**Hand-over note: visit to an imaging-system maker**

They sell complete catheter rooms to hospitals and want us to supply the mechanical side: a floor-mounted C-arm X-ray positioner, a patient table and a ceiling-hung bank of monitors. They expect 300 rooms a year.

They supply these units:
- X-ray tube, 39 kg, and collimator, 9 kg
- flat detector, 30 x 40 cm, 20 kg, case 450 x 370 x 110 mm
- nine 19-inch monitors, VESA 100, 6.1 kg each

Generator, cooler and image computer stand next door.

**Positioner**
- At least 800 mm clear from the beam to the inside of the C
- Rotation about the patient's length ±115°, at 50°/s for scans
- Tilt along the patient 45° one way and 40° the other, at 15°/s
- Detector travel along the beam at least 250 mm
- Works from the head end, but must swing clear so that staff can reach the patient's head

**Table**
- Patient up to 250 kg
- Lying surface down to 930 mm or lower, up to 1,040 mm or higher
- Top floats by hand 1.1 m lengthwise with the C in its working place, and 150 mm to each side
- Tabletop no more than 1.6 mm aluminium equivalent
- Standard 25 x 10 mm accessory rails

**Monitors**
- Moved by hand, 1.3 m along the table

**Room**
- Ceiling at 2.7 m with mounting channels for M6 and M10 screws, 200 kg allowed
- Floor takes M12 anchors, 5 kN pull on each at most
- Whole installation no heavier than 1.4 t
- 230 V, 2 kW
- Floors are mopped wet, and everything is wiped with disinfectant

**Safety**
- IEC 60601-1 and 60601-2-43
- A power cut must neither drop a moving part nor trap the patient

**Price**
- Factory cost of about €60,000 without the units they supply. They compare us with a supplier who builds in similar numbers, so tooling has to pay back at 300 a year.

## Design

**What sizes the machine**

Three cases govern: the C turned on its side, the C at full tilt, and a 250 kg patient on a table floated right out toward the head.

**Getting the C off the patient**

1. *Two upright pivots.* Floor rails would collect fluid and get in the way of the mop. A single pivot under the stand is simpler, but the parked stand would still reach to 1,200 mm from the isocentre, while the floated top reaches 1,270 mm: a 70 mm clash. So the stand turns on the end of a 550 mm arm, which itself swivels on the floor. The arm is motor-driven. The stand is turned by hand and held by a 500 N m tooth lock.

2. *Seven floor anchors.* With the C reaching out along the arm, the overturning moment is about 670 kg x 9.81 x 0.75 m = 5 kN m. On a 675 mm circle the most loaded anchor sees 2 x 5 / (7 x 0.3375) - 0.9 = 3.3 kN. Four anchors would reach 5.8 kN.

**A C that the motors can hold**

3. *A bent aluminium box.* The C has an inner radius of 925 mm and an outer radius of 1,020 mm, and is 190 mm wide. With the isocentre 1,060 mm up, the belts on its outside pass 36 mm above the floor. The arc is 144°: 98° of travel, 36° inside the carrier, and 10° for stops and ends. The profile weighs 44 kg. In steel it would weigh 128 kg and, with its tracks, ask 136 x 9.81 x 0.74 = 990 N m of the tilt drive, which gives 900.

4. *Steel tracks in aluminium lips.* Eight 40 mm rollers carry the C. Half of them bear at a time, at about 1.3 kN each. On bare aluminium the contact pressure would be about 350 MPa, above the alloy's yield. Flat spring-steel wires in milled seats take it instead. Four smaller rollers guide the C sideways. All are set by eccentrics.

5. *Tilt drive.* The C and its wires, 52 kg with their centre 0.74 m off the axis, need 380 N m. I allow 150 N m more for the lift and for imbalance. A 400 W motor at about 1,000:1 gives 900 N m and 18°/s. Two belts run along the C, one at each edge, and either alone can hold it.

6. *Rotation drive.* On its side, the tube and collimator alone ask 9.81 x (39 x 0.79 + 9 x 0.56) = 350 N m; with bracket and turntable it stays under 500, even with no balance from the detector. A 1 kW motor gives 3.2 x 320 x 0.85 = 870 N m, and 3,000 / 320 rpm = 56°/s. One of its two belts holds 5 kN x 0.122 m = 610 N m.

7. *One bearing, used three times.* The rotation axis sees about 2 kN m, so 2 x 2 / 0.2275 = 18 kN on a crossed roller bearing rated at 173 kN static. The same bearing serves the stand's turn and the table's swivel, which helps the price. The table loads it most: 2 x 2.45 kN x 1.63 m / 0.2275 m = 35 kN from the patient, or about 40 with the table's own weight.

8. *Detector lift.* About 45 kg, or 440 N, hangs on a 16 x 4 ball screw whose motor gives 640 N. The screw has a brake of its own, so a broken belt can't drop the detector. The stroke is 300 mm.

**A table that reaches past its own column**

9. *Column beyond the tube's sweep.* At 53° of tilt the tube end reaches about 870 mm toward the patient's feet. The column's bellows begin at 966 mm, with the column's axis at 1,220 mm.

10. *Lift.* An 8 kN ball-screw actuator covers even the whole table and patient: 700 kg x 9.81 = 6.9 kN. Two rails on roller carriages take the tipping: 2,450 N x 1.77 m / (0.121 m x 2) = 18 kN on each carriage, or about 19 with the top's own weight, against 82 kN static.

11. *Floating top.* Telescopic ball rails give 1,250 mm without fixed rails projecting at the ends. They share 2,450 N x 1.92 m = 4.7 kN m, and each is rated at 10. Profile rails give ±175 mm across. Magnet brakes hold both floats without power. A backup battery can free them and the swivel lock for about 10 minutes, so the patient can be drawn clear.

12. *Carbon-fibre sandwich top.* Bought at 1.4 mm aluminium equivalent. The metal side beams stay at the foot end, out of the beam.

**Nine monitors on one ceiling column**

13. A frame of welded box tube with monitors weighs about 108 kg, inside the spring-balanced column's 80 to 120 kg. Its carriage runs 1.5 m between rubber-buffered stops. The handle can lie in the rising table's way. The balanced column then gives way upward, but a patient's legs can lie between them. So a safety edge like the detector's runs under the handle and round its bends, and dips under the clamp and the post, which hang 39 mm lower. When touched, it stops the table's lift, and staff push the bank up by hand before the table rises further; 200 mm clears the table at its highest. Even 0.2 s of run-on at 40 mm/s is only 8 mm, against 20 mm of rubber.

**Cables through the axes**

14. A hose drops from the ceiling to the stand. The lines pass through the hollow rotation shaft (70 mm bore), loop from the carrier to the lift housing, and run down inside the C to the tube. The table is fed through the floor.

**Making it at 300 a year**

- Large covers: vacuum-formed 3 mm ABS, with draft and round edges. Injection tools of this size would not pay back; only the three small control consoles are moulded.
- Swivel arm, stand frame, table foot and head: sand-cast iron. They move slowly or not at all, and the 1.4 t limit leaves room for them.
- Carrier body, end brackets and lift slide: sand-cast aluminium, because the rotation drive swings them. Castings get draft, and stock on milled faces.
- Table column and ram: laser-cut plate, welded, with guide seats milled afterwards.
- C and table side beams: extrusions.
- Most blocks, bars and stops: sawn stock, drilled in jigs or on the mill.
- Accessory rails: stainless flat bar of standard section.
- Bought: bearings, guides, gearmotors, belts, brakes, actuator, tabletop, ceiling column and electronics.

**Assembly and service**

1. Anchor the floor plate; add ring, arm and swivel drive.
2. Add the stand's lock, the second bearing and the stand, then rotation shaft, carrier body and drive.
3. Fit the tilt drive, the far roller plate, the C with its brackets, tube and belts, then the near plate. Set and lock the roller and idler eccentrics from outside.
4. Mount lift, detector and collimator; pull cables; fit covers.
5. Build the table from its foot up, then hang the monitors.

Most of the positioner's covers come off in halves, with visible screws. A window in the stand's front wall reaches the amplifiers' plugs.

**Check against the brief**

- Clear depth 800 mm: met, 925 mm with the beam upright.
- Rotation ±115° at 50°/s: met, ±130° at 56°/s.
- Tilt 45° and 40° at 15°/s: 53° and 45° at 18°/s with the lying surface at 1,040 mm. The 45° is still met at 970 mm; lower down it is **missed**, because the collimator meets the tabletop. The controller reads the absolute encoders of both and stops tilt and table short of each other, so staff have to raise the table first; I'll ask the buyer whether that will do.
- Detector travel 250 mm: met, 300 mm.
- Swinging clear of the head: met; with the arm swivelled 35° and the stand turned 90°, the top floated right out passes the stand's cover by about 185 mm.
- Patient 250 kg: met by calculation for lift, guides and bearing; a load test is due.
- Lying surface 930 to 1,040 mm: met, 840 to 1,165 mm with mattress.
- Float 1.1 m lengthwise: **missed** with the C in its working place. The top meets the C after 226 mm of headward stroke with the table at its lowest, which leaves 0.85 m. With the C swung aside it is 1.25 m. A table set further back only adds stroke past the patient's head, and a C 250 mm deeper would reach into the floor, so I'll ask the buyer whether a little under 0.85 m is enough.
- Float 150 mm across: met, 175 mm.
- Tabletop 1.6 mm: met, 1.4 mm.
- Accessory rails: met, 25 x 10 mm.
- Monitor travel 1.3 m: met, 1.5 m.
- Ceiling at 2.7 m, 200 kg: met, about 150 kg with rails and column, on M6 and M10 screws.
- Anchor pull 5 kN: 3.3 kN at the stand and about 3 kN at the table by estimate; to be tested.
- Mass 1.4 t: met, 1.22 t, or about 1.27 t with the ceiling hardware.
- 230 V, 2 kW: rotation at 1,000 W, nine monitors at 50 W and the two control boards at 6.5 A x 24 V make 1.6 kW before losses. So the controller must never run another large drive together with full-power rotation; whether that keeps to 2 kW is to be tested.
- Power cut: answered by spring-applied brakes, the balanced monitor column and the battery, but not yet shown. The motor brakes must hold 500 / 320 = 1.6 N m for rotation and 530 / 1,000 = 0.5 N m for tilt, and the table actuator's 6.9 kN; I have to confirm these ratings with the makers before release.
- IEC standards, wet mopping and disinfectant: to be tested.
- Cost: not costed; quotes must show before release whether it keeps to €60,000, tooling included. Formed covers, the shared bearing, sand castings and sawn stock serve it.

Weak spots, both still open:
- Only the controller and the float brakes keep the top off the C; there is no fixed stop there, so this safeguard is **missed**. A mechanical stop must keep the top short of the C whenever the C is in its working place; its margin comes off the 0.85 m. I still have to work out a bolt that springs in by itself, takes the 15 J of top and patient at 0.3 m/s, draws back only when the stand is swung aside, and always lets the top pass toward the foot end.
- The tube end sags about 640 x 975³ x 1.48 / (69,000 x 9.0 x 10⁶) = 1.4 mm at full tilt, which calibration has to absorb; I'll ask the buyer whether their image computer can.

That stop isn't in the model that follows, and I won't release the machine without it.

design.py (build123d, millimetres) builds the pieces and their assembly, and ends with product, the parts list, where each made piece names the folder of its shop programs. Its other words: bodies: what moves as one, the first standing still; joins: how the copies of a body hold; joints: a tree, each at 0 in the pose drawn; stops: copies that meet at the end of a range; couples: gears, screws, belts and cables; cables: drawn only; order: each copy with the way it comes from, and how far; show: about six seconds of the product at work; stands: false if it is held, hung or bolted down; mounted: what a wall, door or bench holds; slings: cloth or cord fast to two bodies; yearly: how many are made in a year; spec: the ratings, loads, sizes and flows of such a product; drives: what moves each axis; tools: tool points with their payload; unit: two parts of one bought reducer or screw. Part 1 of 7:

FILE: design.py
"""Floor-mounted C-arm angiography system: two-pivot stand, patient table and monitor bank."""

import functools
from collections import namedtuple
from dataclasses import dataclass, replace
from math import acos, asin, atan2, ceil, cos, degrees, pi, radians, sin, tan

from build123d import *


UP, DOWN, NEAR, FAR, HEAD, FOOT = (0, 0, 1), (0, 0, -1), (0, -1, 0), (0, 1, 0), (-1, 0, 0), (1, 0, 0)
SIDES = (-1, 1)  # near, far
ON_BASE = (Align.CENTER, Align.CENTER, Align.MIN)
HANGING = (Align.CENTER, Align.CENTER, Align.MAX)

# ---------------------------------------------------------------- places and screw patterns

Thread = namedtuple("Thread", "pitch pilot clearance head counterbore key")  # ISO 261, ISO 273, ISO 4762
THREADS = {
    3: Thread(0.5, 2.5, 3.4, 5.5, 6.5, 2.5),
    4: Thread(0.7, 3.3, 4.5, 7, 8.5, 3),
    5: Thread(0.8, 4.2, 5.5, 8.5, 10.5, 4),
    6: Thread(1, 5, 6.6, 10, 11.5, 5),
    8: Thread(1.25, 6.8, 9, 13, 15, 6),
    10: Thread(1.5, 8.5, 11, 16, 18, 8),
    12: Thread(1.75, 10.2, 13.5, 18, 20, 10),
}
Washer = namedtuple("Washer", "bore d t")
PLATE_WASHER, LUG_WASHER = Washer(8.4, 23, 4), Washer(6.4, 18, 1.6)  # DIN 6340, ISO 7093
EARTH_WASHERS = {4: Washer(4.3, 8, 0.5), 5: Washer(5.3, 10, 0.6)}  # DIN 6798 A
LUG_T, LUG_REACH, LUG_BARREL_D, LUG_BARREL = 0.8, 9, 5, 6  # angled ring terminals
Post = namedtuple("Post", "across stud")
POSTS = {3: Post(5.5, 6), 5: Post(8, 8), 8: Post(13, 14)}  # hexagon standoffs, by thread


def polar(r, angle):
    return r * cos(radians(angle)), r * sin(radians(angle))


def orbit(r, angle, along=0):
    """x and z about the isocentre: the angle rises from the carrier's axis, and along runs up the tangent."""
    c, s = polar(1, angle)
    return -r * c + along * s, r * s + along * c


def on_orbit(r, angle, y):
    x, z = orbit(r, angle)
    return x, y, z


def orbit_arc(r, start, end):
    """The corner of an outline whose rounding is the arc about the isocentre between two angles."""
    return (*orbit(r / cos(radians(start - end) / 2), (start + end) / 2), r)


def facing(origin, up, across=None):
    return Location(Plane(origin, x_dir=across, z_dir=up))


def seats(up, points):
    return [facing(point, up) for point in points]


def circle(diameter, count, z, start=0):
    return [(*polar(diameter / 2, start + k * 360 / count), z) for k in range(count)]


def grid(xs, ys, zs):
    return [(x, y, z) for x in xs for y in ys for z in zs]


def both(half, middle=0):
    return middle - half, middle + half


def oblong(u0, u1, v0, v1, r=0):
    return [(u0, v0, r), (u1, v0, r), (u1, v1, r), (u0, v1, r)]


def mirrored(half):
    return half + [(u, -v, r) for u, v, r in reversed(half)]


@dataclass
class Screws:
    """Like screws. A seat is where a head bears; grip is what it clamps; post is the length of a standoff under that. All go in with threadlocker."""

    d: int
    length: float
    grip: float
    seats: list
    standard: str = "ISO4762"
    post: float = 0

    def at(self, *places):
        return replace(self, seats=[place * seat for place in places for seat in self.seats])

    @property
    def mouths(self):
        return [seat * Pos(0, 0, -self.grip - self.post) for seat in self.seats]

    @property
    def thread_depth(self):
        return ceil((POSTS[self.d].stud if self.post else self.length - self.grip) + 1.5 * THREADS[self.d].pitch)


@dataclass
class Dowels:
    """Like dowel pins. At its seat each is pressed half way into the piece behind; the piece ahead slips over it."""

    d: int
    length: float
    seats: list
    relieved: bool = False

    def at(self, *places):
        return replace(self, seats=[place * seat for place in places for seat in self.seats])

    def round_pins(self):
        return replace(self, seats=self.seats[::2])

    def diamond_pins(self):
        """The second of each pair, relieved toward the first."""
        pairs = zip(self.seats[::2], self.seats[1::2])
        return replace(self, seats=[facing(second.position, Plane(second).z_dir, first.position - second.position) for first, second in pairs], relieved=True)


def earth_screw(d, length, place, sheet=0, standard="ISO4762"):
    """It clamps a ring lug and, under that, a serrated washer that bites into the bare metal."""
    stack = LUG_T + EARTH_WASHERS[d].t
    return Screws(d, length, sheet + stack, [place * Pos(0, 0, stack)], standard)


def cover_screws(post, places, grip=3):
    return Screws(5, 8, grip, places, "ISO7380", post)


def on_flanks(half, points):
    """Seats on the near and the far face, at each x and z."""
    return [facing((x, side * half, z), (0, side, 0)) for side in SIDES for x, z in points]


def on_wall(point, outward, pull, depth):
    """A place on a cover's drafted wall, at a depth from a point on its rim."""
    out, pull = Vector(outward), Vector(pull)
    return facing(Vector(point) + (pull - out * SLOPE) * depth, out + pull * SLOPE, pull.cross(out))


# ---------------------------------------------------------------- main sizes

ISO_Z = 1060
STAND_X = -1390
ARM_LENGTH, ARM_ANGLE = 550, -113
TABLE_X = 1220
BANK_X, BANK_Y, BANK_ANGLE = 2185, -280, -72
CEILING = 2700

STAND = Location((STAND_X, 0, 0))
ARM = STAND * Rot(0, 0, ARM_ANGLE) * Pos(-ARM_LENGTH, 0, 0)
ISO = Location((0, 0, ISO_Z))
TABLE = Location((TABLE_X, 0, 0))
BANK = Location((BANK_X, BANK_Y, 0), (0, 0, BANK_ANGLE))

WALL, DRAFT, SEAM = 3, 1.5, 0.5  # formed covers; SEAM is half the gap between two shells
SLOPE = tan(radians(DRAFT))
CAST_DRAFT, CAST_FILLET, CAST_STOCK, DRAFTED_STOCK = 1.2, 2.5, 4, 6
FIT = 0.04  # comes off every spigot
PRESS = 0.01  # goes on a shaft where a bearing is pressed onto it
LEAD_IN = 1
BACKLASH = 0.08  # of a gear pair, in modules
Pan = namedtuple("Pan", "outline depth edge")  # a cover with a flat top and a rounded edge

# ---------------------------------------------------------------- bought units

Ring = namedtuple("Ring", "bore outer width race holes inner_circle outer_circle screw sink rise")
FLOOR_RING = Ring(190, 456, 40, 310, 16, 230, 390, 12, 13, 4)
MAIN_RING = Ring(160, 295, 35, 227.5, 12, 184, 270, 10, 10.8, 0)
TURN_RING = Ring(70, 120, 15, 90, 8, 80, 108, 4, 4.4, 0)
BANK_RING = Ring(80, 165, 22, 122, 8, 97, 148, 5, 5.4, 2)
MAIN_SEAT, MAIN_RELIEF = 212, 242  # each face touches its own ring only

Gearmotor = namedtuple("Gearmotor", "box depth flange holes screw pilot journal shaft shaft_length key motor motor_length twin", defaults=[0])  # twin places a second shaft end
SMALL_DRIVE = Gearmotor(80, 84, 108, 47, 6, 70, 30, 20, 30, 25, 60, 95)
LARGE_DRIVE = Gearmotor(100, 100, 136, 58, 8, 80, 40, 32, 70, 63, 80, 115)
DRIVE_FLANGE, DRIVE_SHOULDER, ROTOR_SHAFT = 10, 25, 14
DRIVE_BRAKE, DRIVE_ENCODER, END_WASHER = 40, 30, 2
PULLEY_FLANGE = 1.5
Key = namedtuple("Key", "width height seat slot")
KEYS = {20: Key(6, 6, 3.5, 2.8), 32: Key(10, 8, 5, 3.3)}  # DIN 6885, by shaft

Guide = namedtuple("Guide", "width rail_height height block_width block_length holes_along holes_across screw pitch sink")
GUIDE_20 = Guide(20, 17.5, 30, 44, 77.5, 36, 32, 5, 60, 8.5)
GUIDE_25 = Guide(23, 22, 40, 48, 84, 35, 35, 6, 60, 8.5)
GUIDE_30 = Guide(28, 28, 45, 60, 110, 40, 40, 8, 40, 12)

ENCODER_BORE, ENCODER_D, ENCODER_WIDTH, READER_HEIGHT, READER_POST = 110, 127, 10, 10, 45
TAPE_WIDTH, TAPE_T, TAPE_RUN_OUT, TAPE_READER = 10, 1.4, 15, (50, 20, 27)  # magnetic scales on the table
Lock = namedtuple("Lock", "d body height hub holes body_circle grip hub_circle hub_screw")  # tooth brakes
STAND_LOCK, TABLE_LOCK, LOCK_BORE = Lock(150, 28, 40, 108, 4, 130, 19, 80, 8), Lock(220, 24, 64, 156, 8, 200, 14, 125, 10), 44
BUMPER_D, BUMPER_HEIGHT, BUMPER_STUD, BUMPER_SPREAD = 30, 30, 20, 22  # rubber buffers of 100 N/mm; each stop lets them give 12


def outer_ring_screws(ring, length):
    return Screws(ring.screw, length, ring.width - ring.sink, seats(UP, circle(ring.outer_circle, ring.holes, ring.width - ring.sink, 180 / ring.holes)))


def inner_ring_screws(ring, length, grip):
    return Screws(ring.screw, length, grip, seats(UP, circle(ring.inner_circle, ring.holes, ring.width + ring.rise + grip, 180 / ring.holes)))


def drive_screws(drive):
    return Screws(drive.screw, 20, DRIVE_FLANGE, seats(UP, grid(both(drive.holes), both(drive.holes), [DRIVE_FLANGE])))


def shaft_ends(drive):
    return [Location(), Location((0, 0, drive.twin), (180, 0, 0))][:2 if drive.twin else 1]


def belt_lanes(width, belt, lanes=1):
    """Where each belt lies between a pulley's flanges."""
    pitch = (width - PULLEY_FLANGE) / lanes
    return [Pos(0, 0, (PULLEY_FLANGE + pitch - belt) / 2 + k * pitch) for k in range(lanes)]


def shaft_screw(drive, hub):
    return Screws(6, 20, hub - drive.shaft_length + END_WASHER, seats(DOWN, [(0, 0, -DRIVE_SHOULDER - hub - END_WASHER)]), "ISO7380")


def rail_screws(guide, length):
    count, grip = (length - 20) // guide.pitch + 1, guide.rail_height - guide.sink
    return Screws(guide.screw, {5: 20, 6: 25, 8: 35}[guide.screw], grip, seats(UP, [((k - (count - 1) / 2) * guide.pitch, 0, grip) for k in range(count)]))


def block_screws(guide, length, grip):
    return Screws(guide.screw, length, grip, seats(UP, grid(both(guide.holes_along / 2), both(guide.holes_across / 2), [guide.height + grip])))


READER_SCREWS = Screws(5, 16, READER_HEIGHT, seats(UP, grid([88], both(14), [READER_HEIGHT])), "ISO7380")
RAISED_READER_SCREWS = replace(READER_SCREWS, post=READER_POST)
TAPE_READER_SCREWS = Screws(5, 16, 8, seats(UP, grid(both(17), [0], [8])))
OUTER_RING_DOWELS = {ring: Dowels(d, length, seats(UP, circle(ring.outer_circle, 2, 0))) for ring, d, length in ((FLOOR_RING, 10, 24), (MAIN_RING, 8, 20))}
INNER_RING_DOWELS = Dowels(10, 24, seats(DOWN, circle(FLOOR_RING.inner_circle, 2, FLOOR_RING.width + FLOOR_RING.rise, 90)))
DOWEL_SLOT = 1.2  # the room along the slot in which a ring takes its second dowel
DIAMOND_OVERSIZE, DIAMOND_PLAY, DIAMOND_LAND = 0.02, 0.05, 1  # a diamond pin's p6 shank and its relieved head


def lock_screws(lock, length):
    return Screws(8, length, lock.grip, seats(UP, circle(lock.body_circle, lock.holes, lock.grip, 180 / lock.holes)))


def armature_screws(lock, length, grip):
    return Screws(lock.hub_screw, length, grip, seats(UP, circle(lock.hub_circle, lock.holes, lock.height + grip, 180 / lock.holes)))


def bumper_studs(up, points):
    return Screws(8, BUMPER_STUD, 0, seats(up, points))


# ---------------------------------------------------------------- axis 1: floor plate and swivel arm, about the floor pivot

PLATE_D, PLATE_T = 730, 15
ANCHOR_HOLE, ANCHOR_POCKET, ANCHOR_HOLES = 25, 44, circle(675, 13, 0)
TRIM_D, TRIM_T, FLOOR_SEAL_D = 900, 3, 970
DISC_R, SKIRT_Z, DISC_TOP = 378, 20, 66
ARM_SKIRT = [(-170, -155, 112), (733, -186, 176), (733, 186, 176), (-170, 155, 112)]
ARM_SHOULDER, ARM_CROWN, ARM_ROOF_ANGLE, ARM_EDGE, ARM_BLEND = 132, 183, 55, 14, 4
COLLAR_R, COLLAR_TOP = 174, 277
BUMP_AT, BUMP_R, BUMP_TOP, BUMP_SEAM, BUMP_JOGGLE = (345, -175), 80, 215, 112, 3

FLOOR_RING_AT = Location((0, 0, PLATE_T))
SWIVEL_MODULE, SWIVEL_TEETH, PINION_TEETH, PINION_WIDTH = 3, 150, 18, 31
ARM_SEAT = PLATE_T + FLOOR_RING.width + FLOOR_RING.rise
ARM_UNDER, ARM_FLOOR, ARM_PAD, ARM_RIM, ARM_RIB, ARM_WEB, ARM_TOP = 62, 77, 80, 126, 166, 155, 215  # levels
ARM_BODY = [(-158, -146, 116), (718, -174, 166), (718, 174, 166), (-158, 146, 116)]
ARM_POCKET = [ARM_BODY[0], (470, -166, 30), (470, 166, 30), ARM_BODY[3]]
ARM_WALL, ARM_BOSS_R, ARM_PAD_R, ARM_SEAT_R, LOCK_PAD_R = 16, 154, 126, 140, 100
ARM_RIBS = [oblong(130, 445, *both(12, side * 94), 6) for side in SIDES]
TOOLING_HOLE = 6.6  # holds a casting on the mill
ARM_TOOLING = grid([150], both(121), [ARM_FLOOR]) + grid([380], both(58), [ARM_FLOOR])
ARM_DRIVE_PAD = oblong(100, 334, -56, 56, 8)
ARM_CABLE_X, LOCK_LEAD_X, CABLE_HOLE, LEAD_HOLE = 365, 461, 25, 14
STUB_TOP, STUB_FLOOR = ARM_PAD + ENCODER_WIDTH, PLATE_T + 10
STUB_PROFILE = [
    (30, PLATE_T), (118, PLATE_T, LEAD_IN), (118, ARM_PAD), (ENCODER_BORE - FIT, ARM_PAD), (ENCODER_BORE - FIT, STUB_TOP, LEAD_IN), (90, STUB_TOP), (90, STUB_FLOOR), (30, STUB_FLOOR),
]
SWIVEL_DRIVE = Location((SWIVEL_MODULE * (SWIVEL_TEETH + PINION_TEETH) / 2, 0, ARM_PAD), (0, 0, 180))
SWIVEL_ENCODER = Location((0, 0, ARM_PAD), (0, 0, 180))
STAND_RING_AT = Location((ARM_LENGTH, 0, ARM_TOP), (0, 0, -ARM_ANGLE))
STAND_LOCK_AT = Location((ARM_LENGTH, 0, ARM_WEB), (0, 0, -ARM_ANGLE))
STAND_ENCODER = Location((ARM_LENGTH, 0, ARM_WEB + READER_POST))
RELEASE_BUTTON = Location((*BUMP_AT, BUMP_TOP))

FLOOR_RING_SCREWS = outer_ring_screws(FLOOR_RING, 40).at(FLOOR_RING_AT)
ARM_SCREWS = inner_ring_screws(FLOOR_RING, 45, ARM_PAD - ARM_SEAT).at(FLOOR_RING_AT)
STUB_SCREWS = Screws(6, 20, 10, seats(UP, circle(60, 3, STUB_FLOOR)))
STUB_DOWELS = Dowels(6, 16, seats(UP, circle(60, 2, PLATE_T, 90)))
FLOOR_RING_DOWELS, ARM_DOWELS = OUTER_RING_DOWELS[FLOOR_RING].at(FLOOR_RING_AT), INNER_RING_DOWELS.at(FLOOR_RING_AT)
STAND_RING_DOWELS = OUTER_RING_DOWELS[MAIN_RING].at(STAND_RING_AT)
STAND_RING_SCREWS = outer_ring_screws(MAIN_RING, 45).at(STAND_RING_AT)
STAND_LOCK_SCREWS = lock_screws(STAND_LOCK, 35).at(STAND_LOCK_AT)
ARM_COVER_SCREWS = cover_screws(100, seats(UP, grid([-55], both(62), [ARM_CROWN]) + grid([320], both(42), [ARM_CROWN])))
ARM_SPLAY, ARM_LUG_X = (ARM_SKIRT[2][1] - ARM_SKIRT[3][1]) / (ARM_SKIRT[2][0] - ARM_SKIRT[3][0]), 520  # each half of the cover is screwed to a lug on the arm's side
ARM_LUG_Y = ARM_SKIRT[3][1] + (ARM_LUG_X - ARM_SKIRT[3][0]) * ARM_SPLAY
ARM_SIDE_SCREWS = Screws(5, 12, WALL + FIT, [on_wall((ARM_LUG_X, side * ARM_LUG_Y, SKIRT_Z), Vector(-ARM_SPLAY, side).normalized(), UP, 65) for side in SIDES], "ISO7380")

# ---------------------------------------------------------------- axes 2 and 3: stand, about its upright axis

HUB_D, HUB_TOP = 266, 290
HUB_SEAT = ARM_TOP + MAIN_RING.width
HUB_END, HUB_SHOULDER, SPIGOT, NECK = ARM_WEB + STAND_LOCK.height, ARM_WEB + READER_POST + ENCODER_WIDTH, MAIN_RING.bore - FIT, ENCODER_BORE - FIT
HUB_PROFILE = [  # diameter, z and chamfer
    (LOCK_BORE, HUB_END), (NECK, HUB_END, LEAD_IN), (NECK, HUB_SHOULDER), (120, HUB_SHOULDER), (120, HUB_SEAT - 12), (SPIGOT, HUB_SEAT - 12, LEAD_IN), (SPIGOT, HUB_SEAT),
    (MAIN_SEAT, HUB_SEAT), (MAIN_SEAT, HUB_SEAT + 4), (HUB_D, HUB_SEAT + 4, LEAD_IN), (HUB_D, HUB_TOP, LEAD_IN), (LOCK_BORE, HUB_TOP, LEAD_IN),
]
STAND_SWING, STOP_PIN_D, STOP_PIN, ARM_PIN_R = 90, 16, 50, 100
STOP_PIN_OVERSIZE = 0.025  # p6, for a press fit in a reamed hole
DOG_ANGLE, DOG_HALF_ANGLE, DOG_D, DOG_BORE, DOG_T = 75, 45, 224, 156, 20  # under the bearing's inner ring
DOG_AT = Location((0, 0, ARM_TOP), (0, 0, DOG_ANGLE))
DOG_SCREWS = Screws(10, 30, DOG_T, seats(DOWN, circle(MAIN_RING.inner_circle, MAIN_RING.holes, -DOG_T, -360 / MAIN_RING.holes)[:3]))
ARM_PINS = [
    Location((ARM_LENGTH, 0, ARM_TOP - 15), (0, 0, angle)) * facing((ARM_PIN_R, 0, 0), FOOT)
    for angle in both(STAND_SWING + DOG_HALF_ANGLE, DOG_ANGLE - ARM_ANGLE)
]
FRAME_HALF, FRAME_TOP, FRAME_WALL, FRAME_FOOT = 153, 1213, 24, 30
FRAME_BACK, FRAME_FACE, FRAME_PAD, FRAME_BELLY = -110, 62, 65, 132  # along x
FRAME_KNEE, FRAME_RIBS, FRAME_BORE, FRAME_PAD_R = (640, 870), (700, 880), 130, 144
FRAME_FRONT = [(-200, 200, 0), (FRAME_BELLY, 200, 0), (FRAME_BELLY, FRAME_KNEE[0], 200), (FRAME_FACE, FRAME_KNEE[1], 100), (FRAME_FACE, 1300, 0), (-200, 1300, 0)]
FRAME_PARTING, FRAME_ROUGH_FOOT = FRAME_BACK - CAST_STOCK, HUB_TOP - DRAFTED_STOCK
FRAME_FOOT_BORE = 100  # for the cables and the lock's screws
FRAME_TOOLING = grid([FRAME_BELLY], both(100), (380, 580))
FRAME_REBATE = (8, 18)  # along the back of the foot: depth and height
FRAME_WINDOW = oblong(*both(72), 395, 650, 30)  # in the front wall, for a hand to reach the amplifiers' plugs and for their warm air
STAND_GAP_R, STAND_TOP_ANGLE, STAND_BOTTOM = 1268, 7, 282
FRAME_SCREW_Y = FRAME_HALF - FRAME_WALL / 2
YOKE_T, YOKE_BACK, YOKE_HALF, YOKE_BEND, YOKE_Z = 3, -231, 120, 6, (900, 1220)  # it bridges the motor, and carries the hose and both shells
YOKE_LINE = mirrored([(FRAME_BACK - YOKE_T, FRAME_HALF, 0), (FRAME_BACK - YOKE_T, YOKE_HALF, YOKE_BEND - YOKE_T), (YOKE_BACK, YOKE_HALF, YOKE_BEND)])
STAND_BACK = YOKE_BACK - WALL - (YOKE_HALF - YOKE_BEND) * SLOPE
STAND_FRONT = [(*orbit(STAND_GAP_R / cos(radians(STAND_TOP_ANGLE - 5)), STAND_TOP_ANGLE), 24), orbit_arc(STAND_GAP_R, 5, -12), (*orbit(STAND_GAP_R, -12, -300), 600)]
STAND_SIDE = [
    *((x - STAND_X, z + ISO_Z, r) for x, z, r in STAND_FRONT),
    (172, STAND_BOTTOM, 32), (-162, STAND_BOTTOM, 24), (STAND_BACK, 560, 900),
    (STAND_BACK, ISO_Z - (STAND_X + STAND_BACK) * tan(radians(STAND_TOP_ANGLE)), 24),
]
STAND_PLAN = [(-300, 50, 0), (-300, -192, 0), (130, -192, 70), (245, -65, 0), (245, 50, 0)]
STAND_EDGE, FACET_EDGE, FACET_START, FACET_PITCH, FACET_VALLEY, FACET_RIDGE = 16, 5, 276, 110, 182, 190
SHAFT_HOLE, HUB_OPENING = 224, [(136, 105), (88, 136)]  # the opening steps round the hub: half width and depth
HOSE_PEG = on_wall((-55, 0, ISO_Z + (55 - STAND_X) * tan(radians(STAND_TOP_ANGLE))), on_orbit(1, 90 + STAND_TOP_ANGLE, 0), FAR, 120)
PEG_D, PEG_WAIST, PEG_HEIGHT = 60, 50, 52
PEG_PROFILE = [(0, 0), (PEG_WAIST, 0), (PEG_WAIST, PEG_HEIGHT - 22), (PEG_D, PEG_HEIGHT - 17), (PEG_D, PEG_HEIGHT, 3), (0, PEG_HEIGHT)]
STAND_CUFF, CUFF_OPENING = facing((YOKE_BACK, 0, 1165), HEAD, UP) * Rot(0, 0, 75), 108

ROTATION_RING_AT = facing((FRAME_PAD, 0, ISO_Z), FOOT, FAR)
SHAFT_FLANGE, SHAFT_TAIL, SHAFT_BORE, SHAFT_PILOT = 55, 145, 70, 100
BELT_PITCH, BELT_WIDTH, BELT_CENTRES, WHEEL_TEETH, PULLEY_TEETH, PULLEY_WIDTH = 8, 36, 306, 96, 24, 78  # two belts, of which one alone holds the C
WHEEL_BACK = 52  # from its web
WHEEL_R, PULLEY_R = (teeth * BELT_PITCH / (2 * pi) - 0.8 for teeth in (WHEEL_TEETH, PULLEY_TEETH))
MOTOR_PLATE_T, MOTOR_PLATE_HALF, MOTOR_PLATE_EDGE, MOTOR_PLATE_HOLE, TRAY_T, TRAY_Z = 12, 70, 19, 13, 4, (378, 680)
JACK_BAR, JACK_GAP, JACK_HEAD = (16, 30), 6, (13, 5.3)  # its two screws push the motor plate down and take the pull of the belts
JACK_BAR_AT = Location((FRAME_BACK - JACK_BAR[0] / 2, 0, ISO_Z - BELT_CENTRES + MOTOR_PLATE_HALF + JACK_GAP))
SHAFT_AT = ROTATION_RING_AT * Pos(0, 0, MAIN_RING.width)
WHEEL_AT = SHAFT_AT * Pos(0, 0, -SHAFT_TAIL)
ROTATION_DRIVE = facing((FRAME_BACK - MOTOR_PLATE_T, 0, ISO_Z - BELT_CENTRES), HEAD, UP)
ROTATION_ENCODER = facing((FRAME_FACE - FRAME_WALL - READER_POST, 0, ISO_Z), HEAD, DOWN)
SHAFT_SHOULDER = (SHAFT_AT.inverse() * ROTATION_ENCODER).position.Z
SHAFT_PROFILE = [
    (SHAFT_BORE, -SHAFT_TAIL, LEAD_IN), (NECK, -SHAFT_TAIL, LEAD_IN), (NECK, SHAFT_SHOULDER), (118, SHAFT_SHOULDER), (118, -12), (SPIGOT, -12, LEAD_IN), (SPIGOT, 0),
    (MAIN_SEAT, 0, LEAD_IN), (MAIN_SEAT, SHAFT_FLANGE, LEAD_IN), (SHAFT_PILOT - FIT, SHAFT_FLANGE), (SHAFT_PILOT - FIT, SHAFT_FLANGE + 8, LEAD_IN), (SHAFT_BORE, SHAFT_FLANGE + 8, LEAD_IN),
]

Module = namedtuple("Module", "width height depth")
AMPLIFIER, SUPPLY, CONTACTOR, BACKUP = Module(34, 124, 130), Module(110, 90, 110), Module(45, 90, 95), Module(80, 138, 110)
AMPLIFIERS = [facing((FRAME_BACK, 40 * k - 100, 600), FOOT, FAR) for k in range(6)]
SUPPLY_AT = facing((FRAME_BACK, -60, 440), FOOT, FAR)
CONTACTORS = [facing((FRAME_BACK, y, 440), FOOT, FAR) for y in (35, 90)]
BOARD_SIZE, BOARD_T, BOARD_POST, BOARD_HOLES = (120, 90), 1.6, 10, grid(both(55), both(40), [0])
BOARD_PLUGS = [(x, -36) for x in (-44, -29, -10, 36)] + [(x, 36) for x in (-40, -20, 0, 20, 40)] + [(12, -36)]
STAND_BOARD = facing((FRAME_BACK - TRAY_T - BOARD_POST, 0, 600), HEAD, UP)
BOARD_SCREWS = Screws(3, 6, BOARD_T, seats(UP, [(x, y, BOARD_T) for x, y, _ in BOARD_HOLES]), post=BOARD_POST)


def module_screws(module):
    return Screws(4, 6, 2, seats(UP, grid([0], both(module.height / 2 + 7), [2])))


STAND_MODULE_SCREWS = Screws(4, 6, 2, module_screws(AMPLIFIER).at(*AMPLIFIERS).seats + module_screws(SUPPLY).at(SUPPLY_AT, *CONTACTORS).seats)
HUB_RING_SCREWS = inner_ring_screws(MAIN_RING, 60, HUB_TOP - HUB_SEAT).at(Pos(0, 0, ARM_TOP))
HUB_FRAME_SCREWS = Screws(10, 40, 25, seats(DOWN, [(*polar(118, side * angle), HUB_TOP - 25) for side in SIDES for angle in (45, 75, 105, 135)]))
HUB_LOCK_SCREWS = armature_screws(STAND_LOCK, 80, 70).at(Pos(0, 0, ARM_WEB))
ROTATION_RING_SCREWS = outer_ring_screws(MAIN_RING, 40).at(ROTATION_RING_AT)
ROTATION_RING_DOWELS = OUTER_RING_DOWELS[MAIN_RING].at(ROTATION_RING_AT)
CARRIER_SCREWS = inner_ring_screws(MAIN_RING, 100, 82).at(Pos(0, 0, -MAIN_RING.width))
WHEEL_SCREWS = Screws(8, 30, 15, seats(DOWN, circle(90, 8, -15)))
MOTOR_PLATE_SCREWS = Screws(8, 30, MOTOR_PLATE_T + PLATE_WASHER.t, seats(UP, grid(both(50), both(FRAME_SCREW_Y), [PLATE_WASHER.t])))
JACK_BAR_SCREWS = Screws(10, 35, JACK_BAR[0], seats(HEAD, grid([-JACK_BAR[0] / 2], both(FRAME_SCREW_Y), [JACK_BAR[1] / 2])))
JACK_SCREWS = Screws(8, 45, 45 - JACK_GAP - JACK_BAR[1], seats(UP, grid([0], both(116), [45 - JACK_GAP])), "ISO4017")
TRAY_SCREWS = Screws(5, 12, TRAY_T, seats(HEAD, grid([FRAME_BACK - TRAY_T], both(FRAME_SCREW_Y), (400, 660))))
YOKE_SCREWS = Screws(6, 16, YOKE_T, seats(HEAD, grid([FRAME_BACK - YOKE_T], both(FRAME_SCREW_Y), (920, 1050, 1180))))
STAND_SHELL_SCREWS = Screws(5, 10, 3.4, seats(HEAD, grid([YOKE_BACK - 3.4], both(104), (920, 1060, 1200))), "ISO7380")
STAND_FRONT_SCREWS = Screws(8, 12, 3.4, seats(FOOT, grid([FRAME_BELLY + 63 + 3.4], both(92), [494])), "ISO7380", 63)
STAND_EARTH = earth_screw(4, 6, *seats(HEAD, [(FRAME_BACK - TRAY_T, 62.5, 470)]))
PEG_SCREWS = Screws(6, 20, WALL, seats(DOWN, [(0, 0, -WALL)]))

# ---------------------------------------------------------------- axis 4: carrier and C, about the isocentre

C_INNER, C_OUTER, C_HALF, C_TOP, C_BOTTOM = 925, 1020, 95, 66, -78
C_MIDDLE, CHANNEL_HALF, CHANNEL_FLOOR = 975, 27, 73
WIRE_T, WIRE_Y, WIRE_OFFSET, INNER_WIRE, OUTER_WIRE = 8, 80, 28, 10, 15  # flat wires; the side rollers run on the outer one's edge
LIP_RELIEF = 1  # the outer wire stands proud of the painted lip beside it
GROOVE_FLOOR, GROOVE = WIRE_OFFSET + WIRE_T / 2, (WIRE_Y - 0.2, WIRE_Y + INNER_WIRE + 0.2)
C_STOCK, C_END_STOCK = 1, 0.15  # milled off after rolling: from the wires' seats, and in degrees from each end


def c_section(stock=0):
    floor = GROOVE_FLOOR - stock
    side = [
        (C_INNER, C_HALF - 3), (C_INNER + 3, C_HALF), (C_MIDDLE - CHANNEL_HALF, C_HALF),
        (C_MIDDLE - CHANNEL_HALF, GROOVE[1]), (C_MIDDLE - floor, GROOVE[1]), (C_MIDDLE - floor, GROOVE[0]), (C_MIDDLE - CHANNEL_HALF, GROOVE[0]),
        (C_MIDDLE - CHANNEL_HALF, CHANNEL_FLOOR), (C_MIDDLE + CHANNEL_HALF, CHANNEL_FLOOR),
        (C_MIDDLE + CHANNEL_HALF, WIRE_Y + stock), (C_MIDDLE + floor, WIRE_Y + stock), (C_MIDDLE + floor, C_HALF - LIP_RELIEF), (C_OUTER, C_HALF - LIP_RELIEF),
    ]
    return side + [(r, -y) for r, y in reversed(side)]


C_HOLLOW = [(934, 40), (959, 65), (986, 65), (1011, 40), (1011, -40), (986, -65), (959, -65), (934, -40)]
C_PORT, C_OUTLET, C_PORT_ANGLE = 60, 76, -66  # the tube's lines leave the C here
WIRE_ANGLES = (C_BOTTOM + 0.1, C_TOP - 0.1)
STRIP_T, STRIP_HALF, STRIP_ANGLES = 1, 23.5, (60.4, -75.2)
BUFFER_HALF, BUFFER_LENGTH, BUFFER_T, STOP_BLOCK_LENGTH, BUFFER_FACES = 21, 18, 20, 25, ((60.5, 1), (-75.3, -1))
C_ENDS = [facing(on_orbit(C_MIDDLE, angle, 0), on_orbit(way, angle + 90, 0), on_orbit(1, angle, 0)) for angle, way in ((C_TOP, 1), (C_BOTTOM, -1))]
C_END_SCREWS = Screws(10, 40, 18, seats(UP, grid((-35, 29), both(62), [18])))
C_END_DOWELS = Dowels(6, 16, seats(UP, grid([-41], both(82), [0])))
BUFFERS, STOP_BLOCKS = (
    [Pos(on_orbit(way * back, angle + 90, 0)) * facing(on_orbit(C_MIDDLE, angle, side * CHANNEL_FLOOR), (0, side, 0), on_orbit(1, angle, 0)) for side in SIDES for angle, way in BUFFER_FACES]
    for back in (BUFFER_LENGTH / 2, BUFFER_LENGTH + STOP_BLOCK_LENGTH / 2)
)
BUFFER_SCREWS = Screws(8, 20, 12, seats(UP, grid(both(10), [0], [12])))

CARRIER_R, CARRIER_LIP, CARRIER_BEVEL, CARRIER_HALF, CARRIER_TOP, CARRIER_BOTTOM = 1252, 938, 985, 148, 6.8, -30.2
CHEEK_Y, CHEEK_T, C_CLEAR = 100, 20, 1034


def sector(inner, outer, top, bottom, r):
    """An outline between two arcs about the isocentre, with rounded corners."""
    lead = 1.2
    high, low, run = top - lead, bottom + lead, tan(radians(lead))
    return [
        (*orbit(outer, high, outer * run), r), orbit_arc(outer, high, low), (*orbit(outer, low, -outer * run), r),
        (*orbit(inner, low, -inner * run), r), orbit_arc(inner, high, low), (*orbit(inner, high, inner * run), r),
    ]


CARRIER_SIDE = sector(CARRIER_LIP, CARRIER_R, CARRIER_TOP, CARRIER_BOTTOM, 12)
CARRIER_FACE = [(900, 50, 0), (900, -100, 0), (CARRIER_BEVEL, -CARRIER_HALF, 40), (1300, -CARRIER_HALF, 0), (1300, 50, 0)]
CHEEK_ENDS = (6.2, -29.6)
CHEEK = sector(950, 1238, *CHEEK_ENDS, 8)
CARRIER_BACK = STAND_X + FRAME_PAD + MAIN_RING.width + SHAFT_FLANGE
CARRIER_PARTING, CARRIER_WEB, CARRIER_PAD = -48, 7, -37  # along y
CARRIER_WALLS = [  # back wall, bottom wall and rib
    (CARRIER_BACK - DRAFTED_STOCK, 125, 8), (CARRIER_BACK - DRAFTED_STOCK, -122, 8), (*orbit(1238, -8, 20), 8), orbit_arc(1238, -8, -28), (*orbit(1238, -28, -30), 8),
    (*orbit(1042, -28, -30), 8), (*orbit(1042, -28, -2), 8), (*orbit(1208, -28, -2), 10), orbit_arc(1208, -9, -27), (*orbit(1208, -9, 36), 10),
    (-1035, -153, 8), (-1035, -125, 8), (-1200, -125, 10), (-1200, 125, 8),
]
CARRIER_WEB_OUTLINE = sector(1050, 1222, -7, -28.6, 8)
LAMP_R = 1137
CUFF_HOLE, CARRIER_CABLE_X = 90, -1075
Roller = namedtuple("Roller", "d width collar throw")  # on an eccentric stud, which a key turns and a nut locks, both from outside the cheek
TRACK_ROLLER, IDLER, STUD_D, ROLLER_STUD = Roller(40, 18, 6, 1), Roller(80, 34, 4, 2), 12, 30
STUD_WASHER, STUD_NUT = Washer(13, 24, 2.5), (18, 6)  # ISO 7089, ISO 4035
ROLLER_LEAN = WIRE_OFFSET - WIRE_T / 2 - TRACK_ROLLER.d / 2  # each roller runs on one wire; its eccentric stands in the middle of its range
ROLLER_ANGLES = (4, 1, -24.4, -27.4)
ROLLER_SPOTS = [orbit(C_MIDDLE + way * ROLLER_LEAN, angle, -TRACK_ROLLER.throw) for angle, way in zip(ROLLER_ANGLES, (1, -1, -1, 1))]
SIDE_ROLLER_ANGLES, SIDE_ROLLER_R, SIDE_ROLLER_WIDTH, SIDE_SHIM = (-2, -21), C_MIDDLE + WIRE_OFFSET, 15, Washer(10.1, 16, 1)  # in a lateral view one roller takes up to 2.4 kN
SIDE_PIN_TIP, SIDE_PIN_SEAT_D, SIDE_PIN_HEAD, SIDE_PIN_Z, SIDE_PIN_THROW = 8, 10 - FIT / 2, 12, (-23, 50), 0.7  # turning the pin sets its roller against the wire
SIDE_PIN_SEAT, SIDE_PIN_SLOT, SIDE_SET_Z = (-SIDE_ROLLER_WIDTH / 2 - SIDE_SHIM.t, SIDE_ROLLER_WIDTH / 2), 2, 30
SIDE_PIN_PROFILE = [
    (0, SIDE_PIN_Z[0]), (SIDE_PIN_TIP - FIT, SIDE_PIN_Z[0], LEAD_IN), (SIDE_PIN_TIP - FIT, SIDE_PIN_SEAT[0]),
    (SIDE_PIN_HEAD - FIT, SIDE_PIN_SEAT[0]), (SIDE_PIN_HEAD - FIT, SIDE_PIN_Z[1], LEAD_IN), (0, SIDE_PIN_Z[1]),
]
SIDE_ROLLERS = [facing(on_orbit(SIDE_ROLLER_R, angle, 0), on_orbit(-1, angle, 0), FAR) for angle in SIDE_ROLLER_ANGLES]
CHEEKS = [Pos(0, side * (CHEEK_Y + CHEEK_T / 2), 0) for side in SIDES]
ORBIT_BELT_T, ORBIT_BELT_WIDTH, ORBIT_TEETH, ORBIT_PULLEY_R, ORBIT_PULLEY_WIDTH = 4, 30, 32, 40, 34
ORBIT_BELT_Y = C_HALF - LIP_RELIEF - ORBIT_BELT_WIDTH / 2
ORBIT_BELTS = [Pos(0, y, 0) for y in both(ORBIT_BELT_Y)]  # one along each edge; either alone holds the C
ORBIT_GEARMOTOR = SMALL_DRIVE._replace(twin=-2 * CARRIER_PAD)
ORBIT_DRIVE_R, ORBIT_DRIVE_ANGLE, IDLER_SPREAD = 1130, -21, 4
IDLER_R = C_OUTER + 2 * ORBIT_BELT_T + IDLER.d / 2
IDLER_ANGLES = both(IDLER_SPREAD, ORBIT_DRIVE_ANGLE)
IDLER_SPOTS = [orbit(IDLER_R, angle, -side * IDLER.throw) for angle, side in zip(IDLER_ANGLES, SIDES)]  # turned toward each other, a pair of idlers tensions its belt
ORBIT_DRIVE = facing(on_orbit(ORBIT_DRIVE_R, ORBIT_DRIVE_ANGLE, CARRIER_PAD), FAR, on_orbit(1, ORBIT_DRIVE_ANGLE + 90, 0))
# The orbit's output encoder sits on the gearbox's journal, behind the slip clutch, so it knows the C's angle after a slip too.
ORBIT_RING_D, ORBIT_RING_Z, ORBIT_READER = 48, SMALL_DRIVE.depth + 2, (70, 40, 12)  # the reader's reach from the shaft, its width and its height
ORBIT_READER_AT = Location((0, 0, SMALL_DRIVE.depth))
ORBIT_READER_SCREWS = Screws(4, 16, 7, seats(UP, grid([32], both(13), [7])))
LAMP_AT = facing((-LAMP_R, -CARRIER_HALF, 0), NEAR)
CARRIER_CUFF = facing((-LAMP_R, CARRIER_HALF, 0), FAR, DOWN)
CHEEK_SPOTS = [(-1220, 112), (-1220, 0), (-1218, -138), (-1055, -139), orbit(1223, -14), orbit(1223, -21), orbit(1222, -28, -15), orbit(1062, -28, -16)]
CHEEK_SCREWS = Screws(10, 40, CHEEK_T, on_flanks(CHEEK_Y + CHEEK_T, CHEEK_SPOTS))
CHEEK_DOWEL_SPOTS = [(-1218, 56), orbit(1223, -24.5)]
CHEEK_DOWELS = Dowels(8, 24, on_flanks(CHEEK_Y, CHEEK_DOWEL_SPOTS))
FINGER_GUARD = (45, 14, 24)  # at each end of a cheek it closes the flank channel ahead of the rollers, and meets the C's buffer
FINGER_GUARDS = [
    Pos(on_orbit(way * FINGER_GUARD[1] / 2, angle + 90, 0)) * facing(on_orbit(C_MIDDLE, angle, side * CHEEK_Y), (0, -side, 0), on_orbit(1, angle, 0))
    for side in SIDES for angle, way in zip(CHEEK_ENDS, (-1, 1))
]
FINGER_GUARD_SCREWS = Screws(5, 30, CHEEK_T, seats(DOWN, grid(both(12), [0], [-CHEEK_T])))
CARRIER_COVER_SPOTS = [orbit(1028, angle) for angle in (5.6, -12.8, -29)]
CARRIER_COVER_SCREWS = cover_screws(25, on_flanks(CARRIER_HALF, CARRIER_COVER_SPOTS))

# ---------------------------------------------------------------- tube end

TUBE_ROOF, TUBE_KEEL, TUBE_END, TUBE_NOSE, TUBE_CHIN, TUBE_SWEEP = -658, -1001, 214, 238, -838, 150
TUBE_SIDE = [
    (-660, -742, 14), (-420, TUBE_ROOF, 600), (TUBE_NOSE, TUBE_ROOF, 13), (TUBE_NOSE, TUBE_CHIN, 13), (TUBE_END, TUBE_CHIN, 10),
    (TUBE_END, TUBE_KEEL, TUBE_SWEEP), (-330, TUBE_KEEL, 30),
]
TUBE_SWELL_AT = (30, -650)
NOSE_CAP, NOSE_CAP_HALF = oblong(182, TUBE_NOSE + 1, TUBE_CHIN - 1, TUBE_ROOF + 1, 14), 142
TUBE_JOGGLE, TUBE_JOGGLE_HALF = oblong(-352, -250, -800, TUBE_ROOF + 1, 14), 102  # the upright seam between the wedge and the tube's housing
TUBE_SWELL = [(-20, 50, 0), (-20, -140, 0), (205, -140, 400), (372, -99, 30), (900, -99, 0), (900, 50, 0)]  # radius about that point, and y
BLISTERS = [  # the axis's y and z, and the half outline along x
    ((-95, -818), [(-356, 48, 44), (-180, 84, 500), (205, 84, 62)]),
    ((-76, -916), [(-150, 40, 36), (-40, 62, 200), (178, 62, 56)]),
]
TUBE_DECK, TUBE_AXIS, TUBE_R, TUBE_X, TUBE_PORT = -888, -790, 88, (-225, 180), -688  # the focal spot lies at -750
TUBE_BRACKET_HALF = 94
BELT_HEEL = orbit(C_OUTER, C_BOTTOM, -C_END_SCREWS.grip)  # the belts leave the C over the bracket's heel, and turn up round its horn
BELT_KEEL, HORN_X, HORN_Z, BELT_WALL_X, BELT_WALL_TOP = BELT_HEEL[1], 52, -987, 194, -760
BELT_TRACK = [(TUBE_END, BELT_WALL_TOP + 12, 0), (TUBE_END, BELT_KEEL, TUBE_SWEEP), (*BELT_HEEL, 20), (*orbit(C_OUTER, C_BOTTOM, 18), 0)]
TUBE_BRACKET = [  # flange with the heel, deck, horn and belt wall
    (*orbit(C_OUTER + DRAFTED_STOCK, C_BOTTOM, 6), 4), (*orbit(C_OUTER + DRAFTED_STOCK - 1, C_BOTTOM, -22), 4), (-168, -908, 8),
    (190, -908, 16), (128, HORN_Z, 90), (HORN_X, HORN_Z, 4), (HORN_X, BELT_KEEL - DRAFTED_STOCK, 4), (TUBE_END + DRAFTED_STOCK, BELT_KEEL - DRAFTED_STOCK, TUBE_SWEEP + DRAFTED_STOCK),
    (TUBE_END + DRAFTED_STOCK, BELT_WALL_TOP, 4), (BELT_WALL_X, BELT_WALL_TOP, 4), (BELT_WALL_X, TUBE_DECK - 2, 10), (150, TUBE_DECK - 2, 3), (144, TUBE_DECK + 6, 4),
    (*orbit(902, C_BOTTOM, 6), 4),
]
TUBE_BRACKET_WEB = [(-185, -900, 6), (-200, -993, 6), (135, -993, 100), (200, -900, 6)]
FLANGE_PADS = [oblong(*both(40, side * 80), C_END_SCREWS.grip, 40, 10.5) for side in SIDES]  # milled for the screw heads
FLANGE_PAD_FLOOR, TUBE_DECK_END = Plane(C_ENDS[1] * Plane.YZ.offset(-44).location), 160
TUBE_SCREWS = Screws(8, 30, 15, seats(DOWN, grid((-90, 30), both(45), [TUBE_DECK - 15])))
TUBE_SOCKET, STATOR_SOCKET, SWITCH_SOCKET = 14, facing((TUBE_X[0], 0, TUBE_AXIS - 40), HEAD), facing((TUBE_X[0], -50, TUBE_AXIS + 24), HEAD)
TUBE_EARTH = earth_screw(5, 10, facing((TUBE_X[0], 50, TUBE_AXIS + 30), HEAD, DOWN))
CLAMP_T, CLAMP_TEETH, CLAMP_ANGLE, CLAMP_Z = 10, 8, 62.8, -794  # each clamp holds eight of the belt's teeth down in grooves
CLAMP_LENGTH, TOOTH_GROOVE = CLAMP_TEETH * BELT_PITCH, 6
TOOTH_STEPS = [(k - (CLAMP_TEETH - 1) / 2) * BELT_PITCH for k in range(CLAMP_TEETH)]
CLAMPED_TEETH = [orbit(C_OUTER, CLAMP_ANGLE + degrees(step / C_OUTER)) for step in TOOTH_STEPS], [(TUBE_END, CLAMP_Z + step) for step in TOOTH_STEPS]
CLAMPS = [  # x points to the middle of the C
    *(facing(on_orbit(C_OUTER, CLAMP_ANGLE, side * ORBIT_BELT_Y), on_orbit(1, CLAMP_ANGLE, 0), (0, -side, 0)) for side in SIDES),
    *(facing((TUBE_END, side * ORBIT_BELT_Y, CLAMP_Z), FOOT, (0, -side, 0)) for side in SIDES),
]
CLAMP_X, CLAMP_SLOT = (-18, 38), ORBIT_BELT_WIDTH + 0.4  # the slot's outer lip keeps the teeth from walking out of their grooves
CLAMP_SCREWS = Screws(6, 20, CLAMP_T, seats(UP, grid([ORBIT_BELT_WIDTH / 2 + 8], both(14), [CLAMP_T])), "ISO7380")
TUBE_SHELL_SCREWS = cover_screws(45, on_flanks(140, [(-79, -712)]))
NOSE_SCREWS = cover_screws(45, on_flanks(NOSE_CAP_HALF, [(203, -770)]))
BELT_SLOT = [  # the shells give way to the horn and to the heel
    (HORN_X - 3, TUBE_KEEL - 10, 11), (TUBE_END + 10, TUBE_KEEL - 10, TUBE_SWEEP + 10), (TUBE_END + 10, TUBE_CHIN + 18, 11),
    (TUBE_END - 22, TUBE_CHIN + 18, 11), (TUBE_END - 22, TUBE_KEEL + 16, TUBE_SWEEP - 22), (HORN_X - 3, TUBE_KEEL + 16, 11),
]
HEEL_SLOT = oblong(-225, -184, TUBE_KEEL - 10, TUBE_KEEL + 16, 11)
TURN_OPENING, TUBE_TRIM_HALF = 220, 110
WEDGE_BAR, WEDGE_BAR_HALF = (20, 30), 96
WEDGE_BAR_AT = facing(on_orbit(C_INNER - 0.06, -58, 0), on_orbit(-1, -58, 0), FAR)
WEDGE_BAR_SCREWS = Screws(5, 40, WEDGE_BAR[1], seats(UP, grid(both(62), [0], [WEDGE_BAR[1]])))
WEDGE_END_SCREWS = Screws(5, 12, WALL, [facing((side * (WEDGE_BAR_HALF + WALL), 0, 20), (side, 0, 0)) for side in SIDES], "ISO7380")
WEDGE_SCREWS = WEDGE_END_SCREWS.at(WEDGE_BAR_AT)

# ---------------------------------------------------------------- axis 6: one turntable for detector and collimator, from its gear's underside

TURN_MODULE, TURN_TEETH, TURN_PINION_TEETH = 1.5, 100, 18
TURN_FACE, TURN_HUB_D, TURN_HUB, TURN_BORE, TURN_PLATE_T = 16, 88, 38, 62, 15  # the bore passes a field of 530 at 900 from the focus
TURN_UNDER, TURN_SPIGOT_TOP = TURN_HUB + TURN_RING.width, TURN_HUB + 5
TURN_HUB_PROFILE = [(TURN_HUB_D, TURN_FACE), (TURN_HUB_D, TURN_HUB), (TURN_RING.bore - FIT, TURN_HUB), (TURN_RING.bore - FIT, TURN_SPIGOT_TOP, LEAD_IN)]
TURN_TOP = TURN_UNDER + TURN_PLATE_T
TURN_PLATE = [(-168, -80, 6), (80, -80, 45), (80, 80, 45), (-168, 80, 6)]
TURN_RING_AT = facing((0, 0, TURN_UNDER), DOWN, FOOT)

TURN_MOTOR_AT = Location((-TURN_MODULE * (TURN_TEETH + TURN_PINION_TEETH) / 2, 0, TURN_TOP))
TURN_MOTOR_D, TURN_MOTOR_LENGTH, TURN_PILOT, TURN_SHAFT_D, TURN_SHAFT = 42, 115, 22, 8, 45
TURN_PINION_Z, TURN_PINION_FACE, TURN_PINION_LENGTH, TURN_SET_Z = 5, 12, 41, 33
PINION_BEARING, PINION_BEARING_WIDTH, PINION_SHOULDER = ((17, 19.9), (20.4, 26)), 5, TURN_PINION_FACE + 1  # the rings of a 6803; next to the teeth, it takes their 500 N
TURN_PINION_HUB = [
    (PINION_BEARING[0][1] - 0.4, TURN_PINION_FACE), (PINION_BEARING[0][1] - 0.4, PINION_SHOULDER), (PINION_BEARING[0][0] + PRESS, PINION_SHOULDER),
    (PINION_BEARING[0][0] + PRESS, PINION_SHOULDER + PINION_BEARING_WIDTH), (16, PINION_SHOULDER + PINION_BEARING_WIDTH + 2), (16, TURN_PINION_LENGTH, LEAD_IN),
]
PINION_HOUSING, HOUSING_HEIGHT = [(17, 0, 16), (0, 48, 7), (-17, 0, 16), (0, -48, 7)], TURN_UNDER - TURN_PINION_Z - PINION_SHOULDER
HOUSING_SPIGOT, HOUSING_BORE, HOUSING_ROOF, HOUSING_NECK, HOUSING_KEY_HOLE = 4, 22, 5, 11, 11  # the spigot shares the motor's pilot hole
TURN_PINION_AT = TURN_MOTOR_AT * Pos(0, 0, TURN_PINION_Z - TURN_TOP)
HOUSING_AT = TURN_PINION_AT * Pos(0, 0, PINION_SHOULDER)
DETECTOR_TURN, COLLIMATOR_TURN = Location((0, 0, 545)), Location((0, 0, TUBE_PORT))
TURNTABLES = [ISO * DETECTOR_TURN, ISO * COLLIMATOR_TURN]
TURN_RING_SCREWS = outer_ring_screws(TURN_RING, 20).at(TURN_RING_AT)
TURN_GEAR_SCREWS = inner_ring_screws(TURN_RING, 40, 30).at(TURN_RING_AT)
TURN_BASE_SCREWS = Screws(5, 25, TURN_FACE, seats(UP, circle(132, 4, TURN_FACE, 45)))
TURN_MOTOR_SCREWS = Screws(4, 16, 10, seats(DOWN, circle(34, 4, -10, 45)))
HOUSING_SCREWS = Screws(5, 25, TURN_PLATE_T, seats(UP, grid([0], both(27), [HOUSING_HEIGHT + TURN_PLATE_T])))
SLIDE_FOOT_SCREWS = Screws(6, 25, 8, seats(DOWN, grid((-150, -40, 35), both(66), [TURN_TOP - 8])))
COLLIMATOR_SCREWS = Screws(6, 20, 8, seats(UP, grid(both(70), both(48), [TURN_TOP + 8])))  # through its feet, outside the shielded case

COLLIMATOR_SKIRT, COLLIMATOR_STEP, COLLIMATOR_TOP, GUARD_HEIGHT, CAP_HEIGHT = 38, 143, TURN_TOP + 123, 26, 46
EDGE_GRIP = 8  # the cap and the detector's guard push into a groove in their safety edges
COLLIMATOR_BODY, COLLIMATOR_ENDS = oblong(-154, 154, -140, 140, 36), oblong(-180, 180, -138, 138, 36)
CAP_PAN, COLLIMATOR_WINDOW = Pan(oblong(-149, 149, -135, 135, 44), CAP_HEIGHT + EDGE_GRIP, 40), oblong(-61, 61, -56, 56, 12)
DOSE_CHAMBER = (120, 96, 118)
COLLIMATOR_COVER_SCREWS = cover_screws(120, seats(UP, grid([-125], both(55), [COLLIMATOR_TOP]) + grid([70], both(30), [COLLIMATOR_TOP])))

DETECTOR_HALF_X, DETECTOR_HALF_Y, DETECTOR_SHELL, DETECTOR_GUARD = 247, 210, 60, 54
DETECTOR_OUTLINE = oblong(*both(DETECTOR_HALF_X), *both(DETECTOR_HALF_Y), 42)
SHELL_PAN, GUARD_PAN = Pan(DETECTOR_OUTLINE, DETECTOR_SHELL, 10), Pan(DETECTOR_OUTLINE, DETECTOR_GUARD + EDGE_GRIP, 12)
DETECTOR_NECK = 160
DETECTOR_RIM = WALL - DETECTOR_SHELL
DETECTOR_PLATE_T, PANEL_SIZE = 12, (450, 370, 110)
PANEL_SCREWS = Screws(6, 16, 5, seats(UP, grid(both(170), both(130), [5 - DETECTOR_PLATE_T])))
DETECTOR_SHELL_SCREWS = Screws(5, 12, WALL, seats(UP, grid(both(130), both(130), [WALL])), "ISO7380")
KEYPADS = [on_wall((DETECTOR_HALF_X * out[0], DETECTOR_HALF_Y * out[1], DETECTOR_RIM), out, UP, 26) for out in (NEAR, HEAD, FAR, FOOT)]
ROCKER_KEYS = [pad * key for pad in KEYPADS for key in (Pos(-62, 11), Pos(-62, -11), Pos(-16, 0), Pos(66, 0) * Rot(0, 0, 90))]
ROUND_KEYS = [pad * Pos(40, 0) for pad in KEYPADS]
TAIL_HOLE = 3.5  # behind each key, for its flat tail
UPSIDE_DOWN = Rot(180, 0, 0)
GUARD_AT = Pos(0, 0, DETECTOR_RIM - GUARD_HEIGHT + EDGE_GRIP) * UPSIDE_DOWN
GRID_LATCH = on_wall((-DETECTOR_HALF_X, 0, GUARD_AT.position.Z), HEAD, DOWN, 38)

# ---------------------------------------------------------------- axis 5: detector lift

LIFT_TRAVEL, LIFT_TOP, LIFT_BOTTOM, LIFT_FRONT, SLIDE_REAR = 300, 1080, 592, -182, -179
LIFT_SIDE = [(-120, LIFT_TOP, 48), (-330, LIFT_TOP, 130), (-420, 960, 200), (-420, 770, 300), (-290, LIFT_BOTTOM, 100), (-120, LIFT_BOTTOM, 48)]
LIFT_LIP, LIFT_COLLAR = oblong(-220, LIFT_FRONT, LIFT_BOTTOM - 2, LIFT_TOP + 2, 12), oblong(-428, -385, 778, 988, 12)
LIFT_NOTCH, LIFT_NOTCH_HALF = oblong(-439, -400, 815, 942, 11), C_HALF + 3
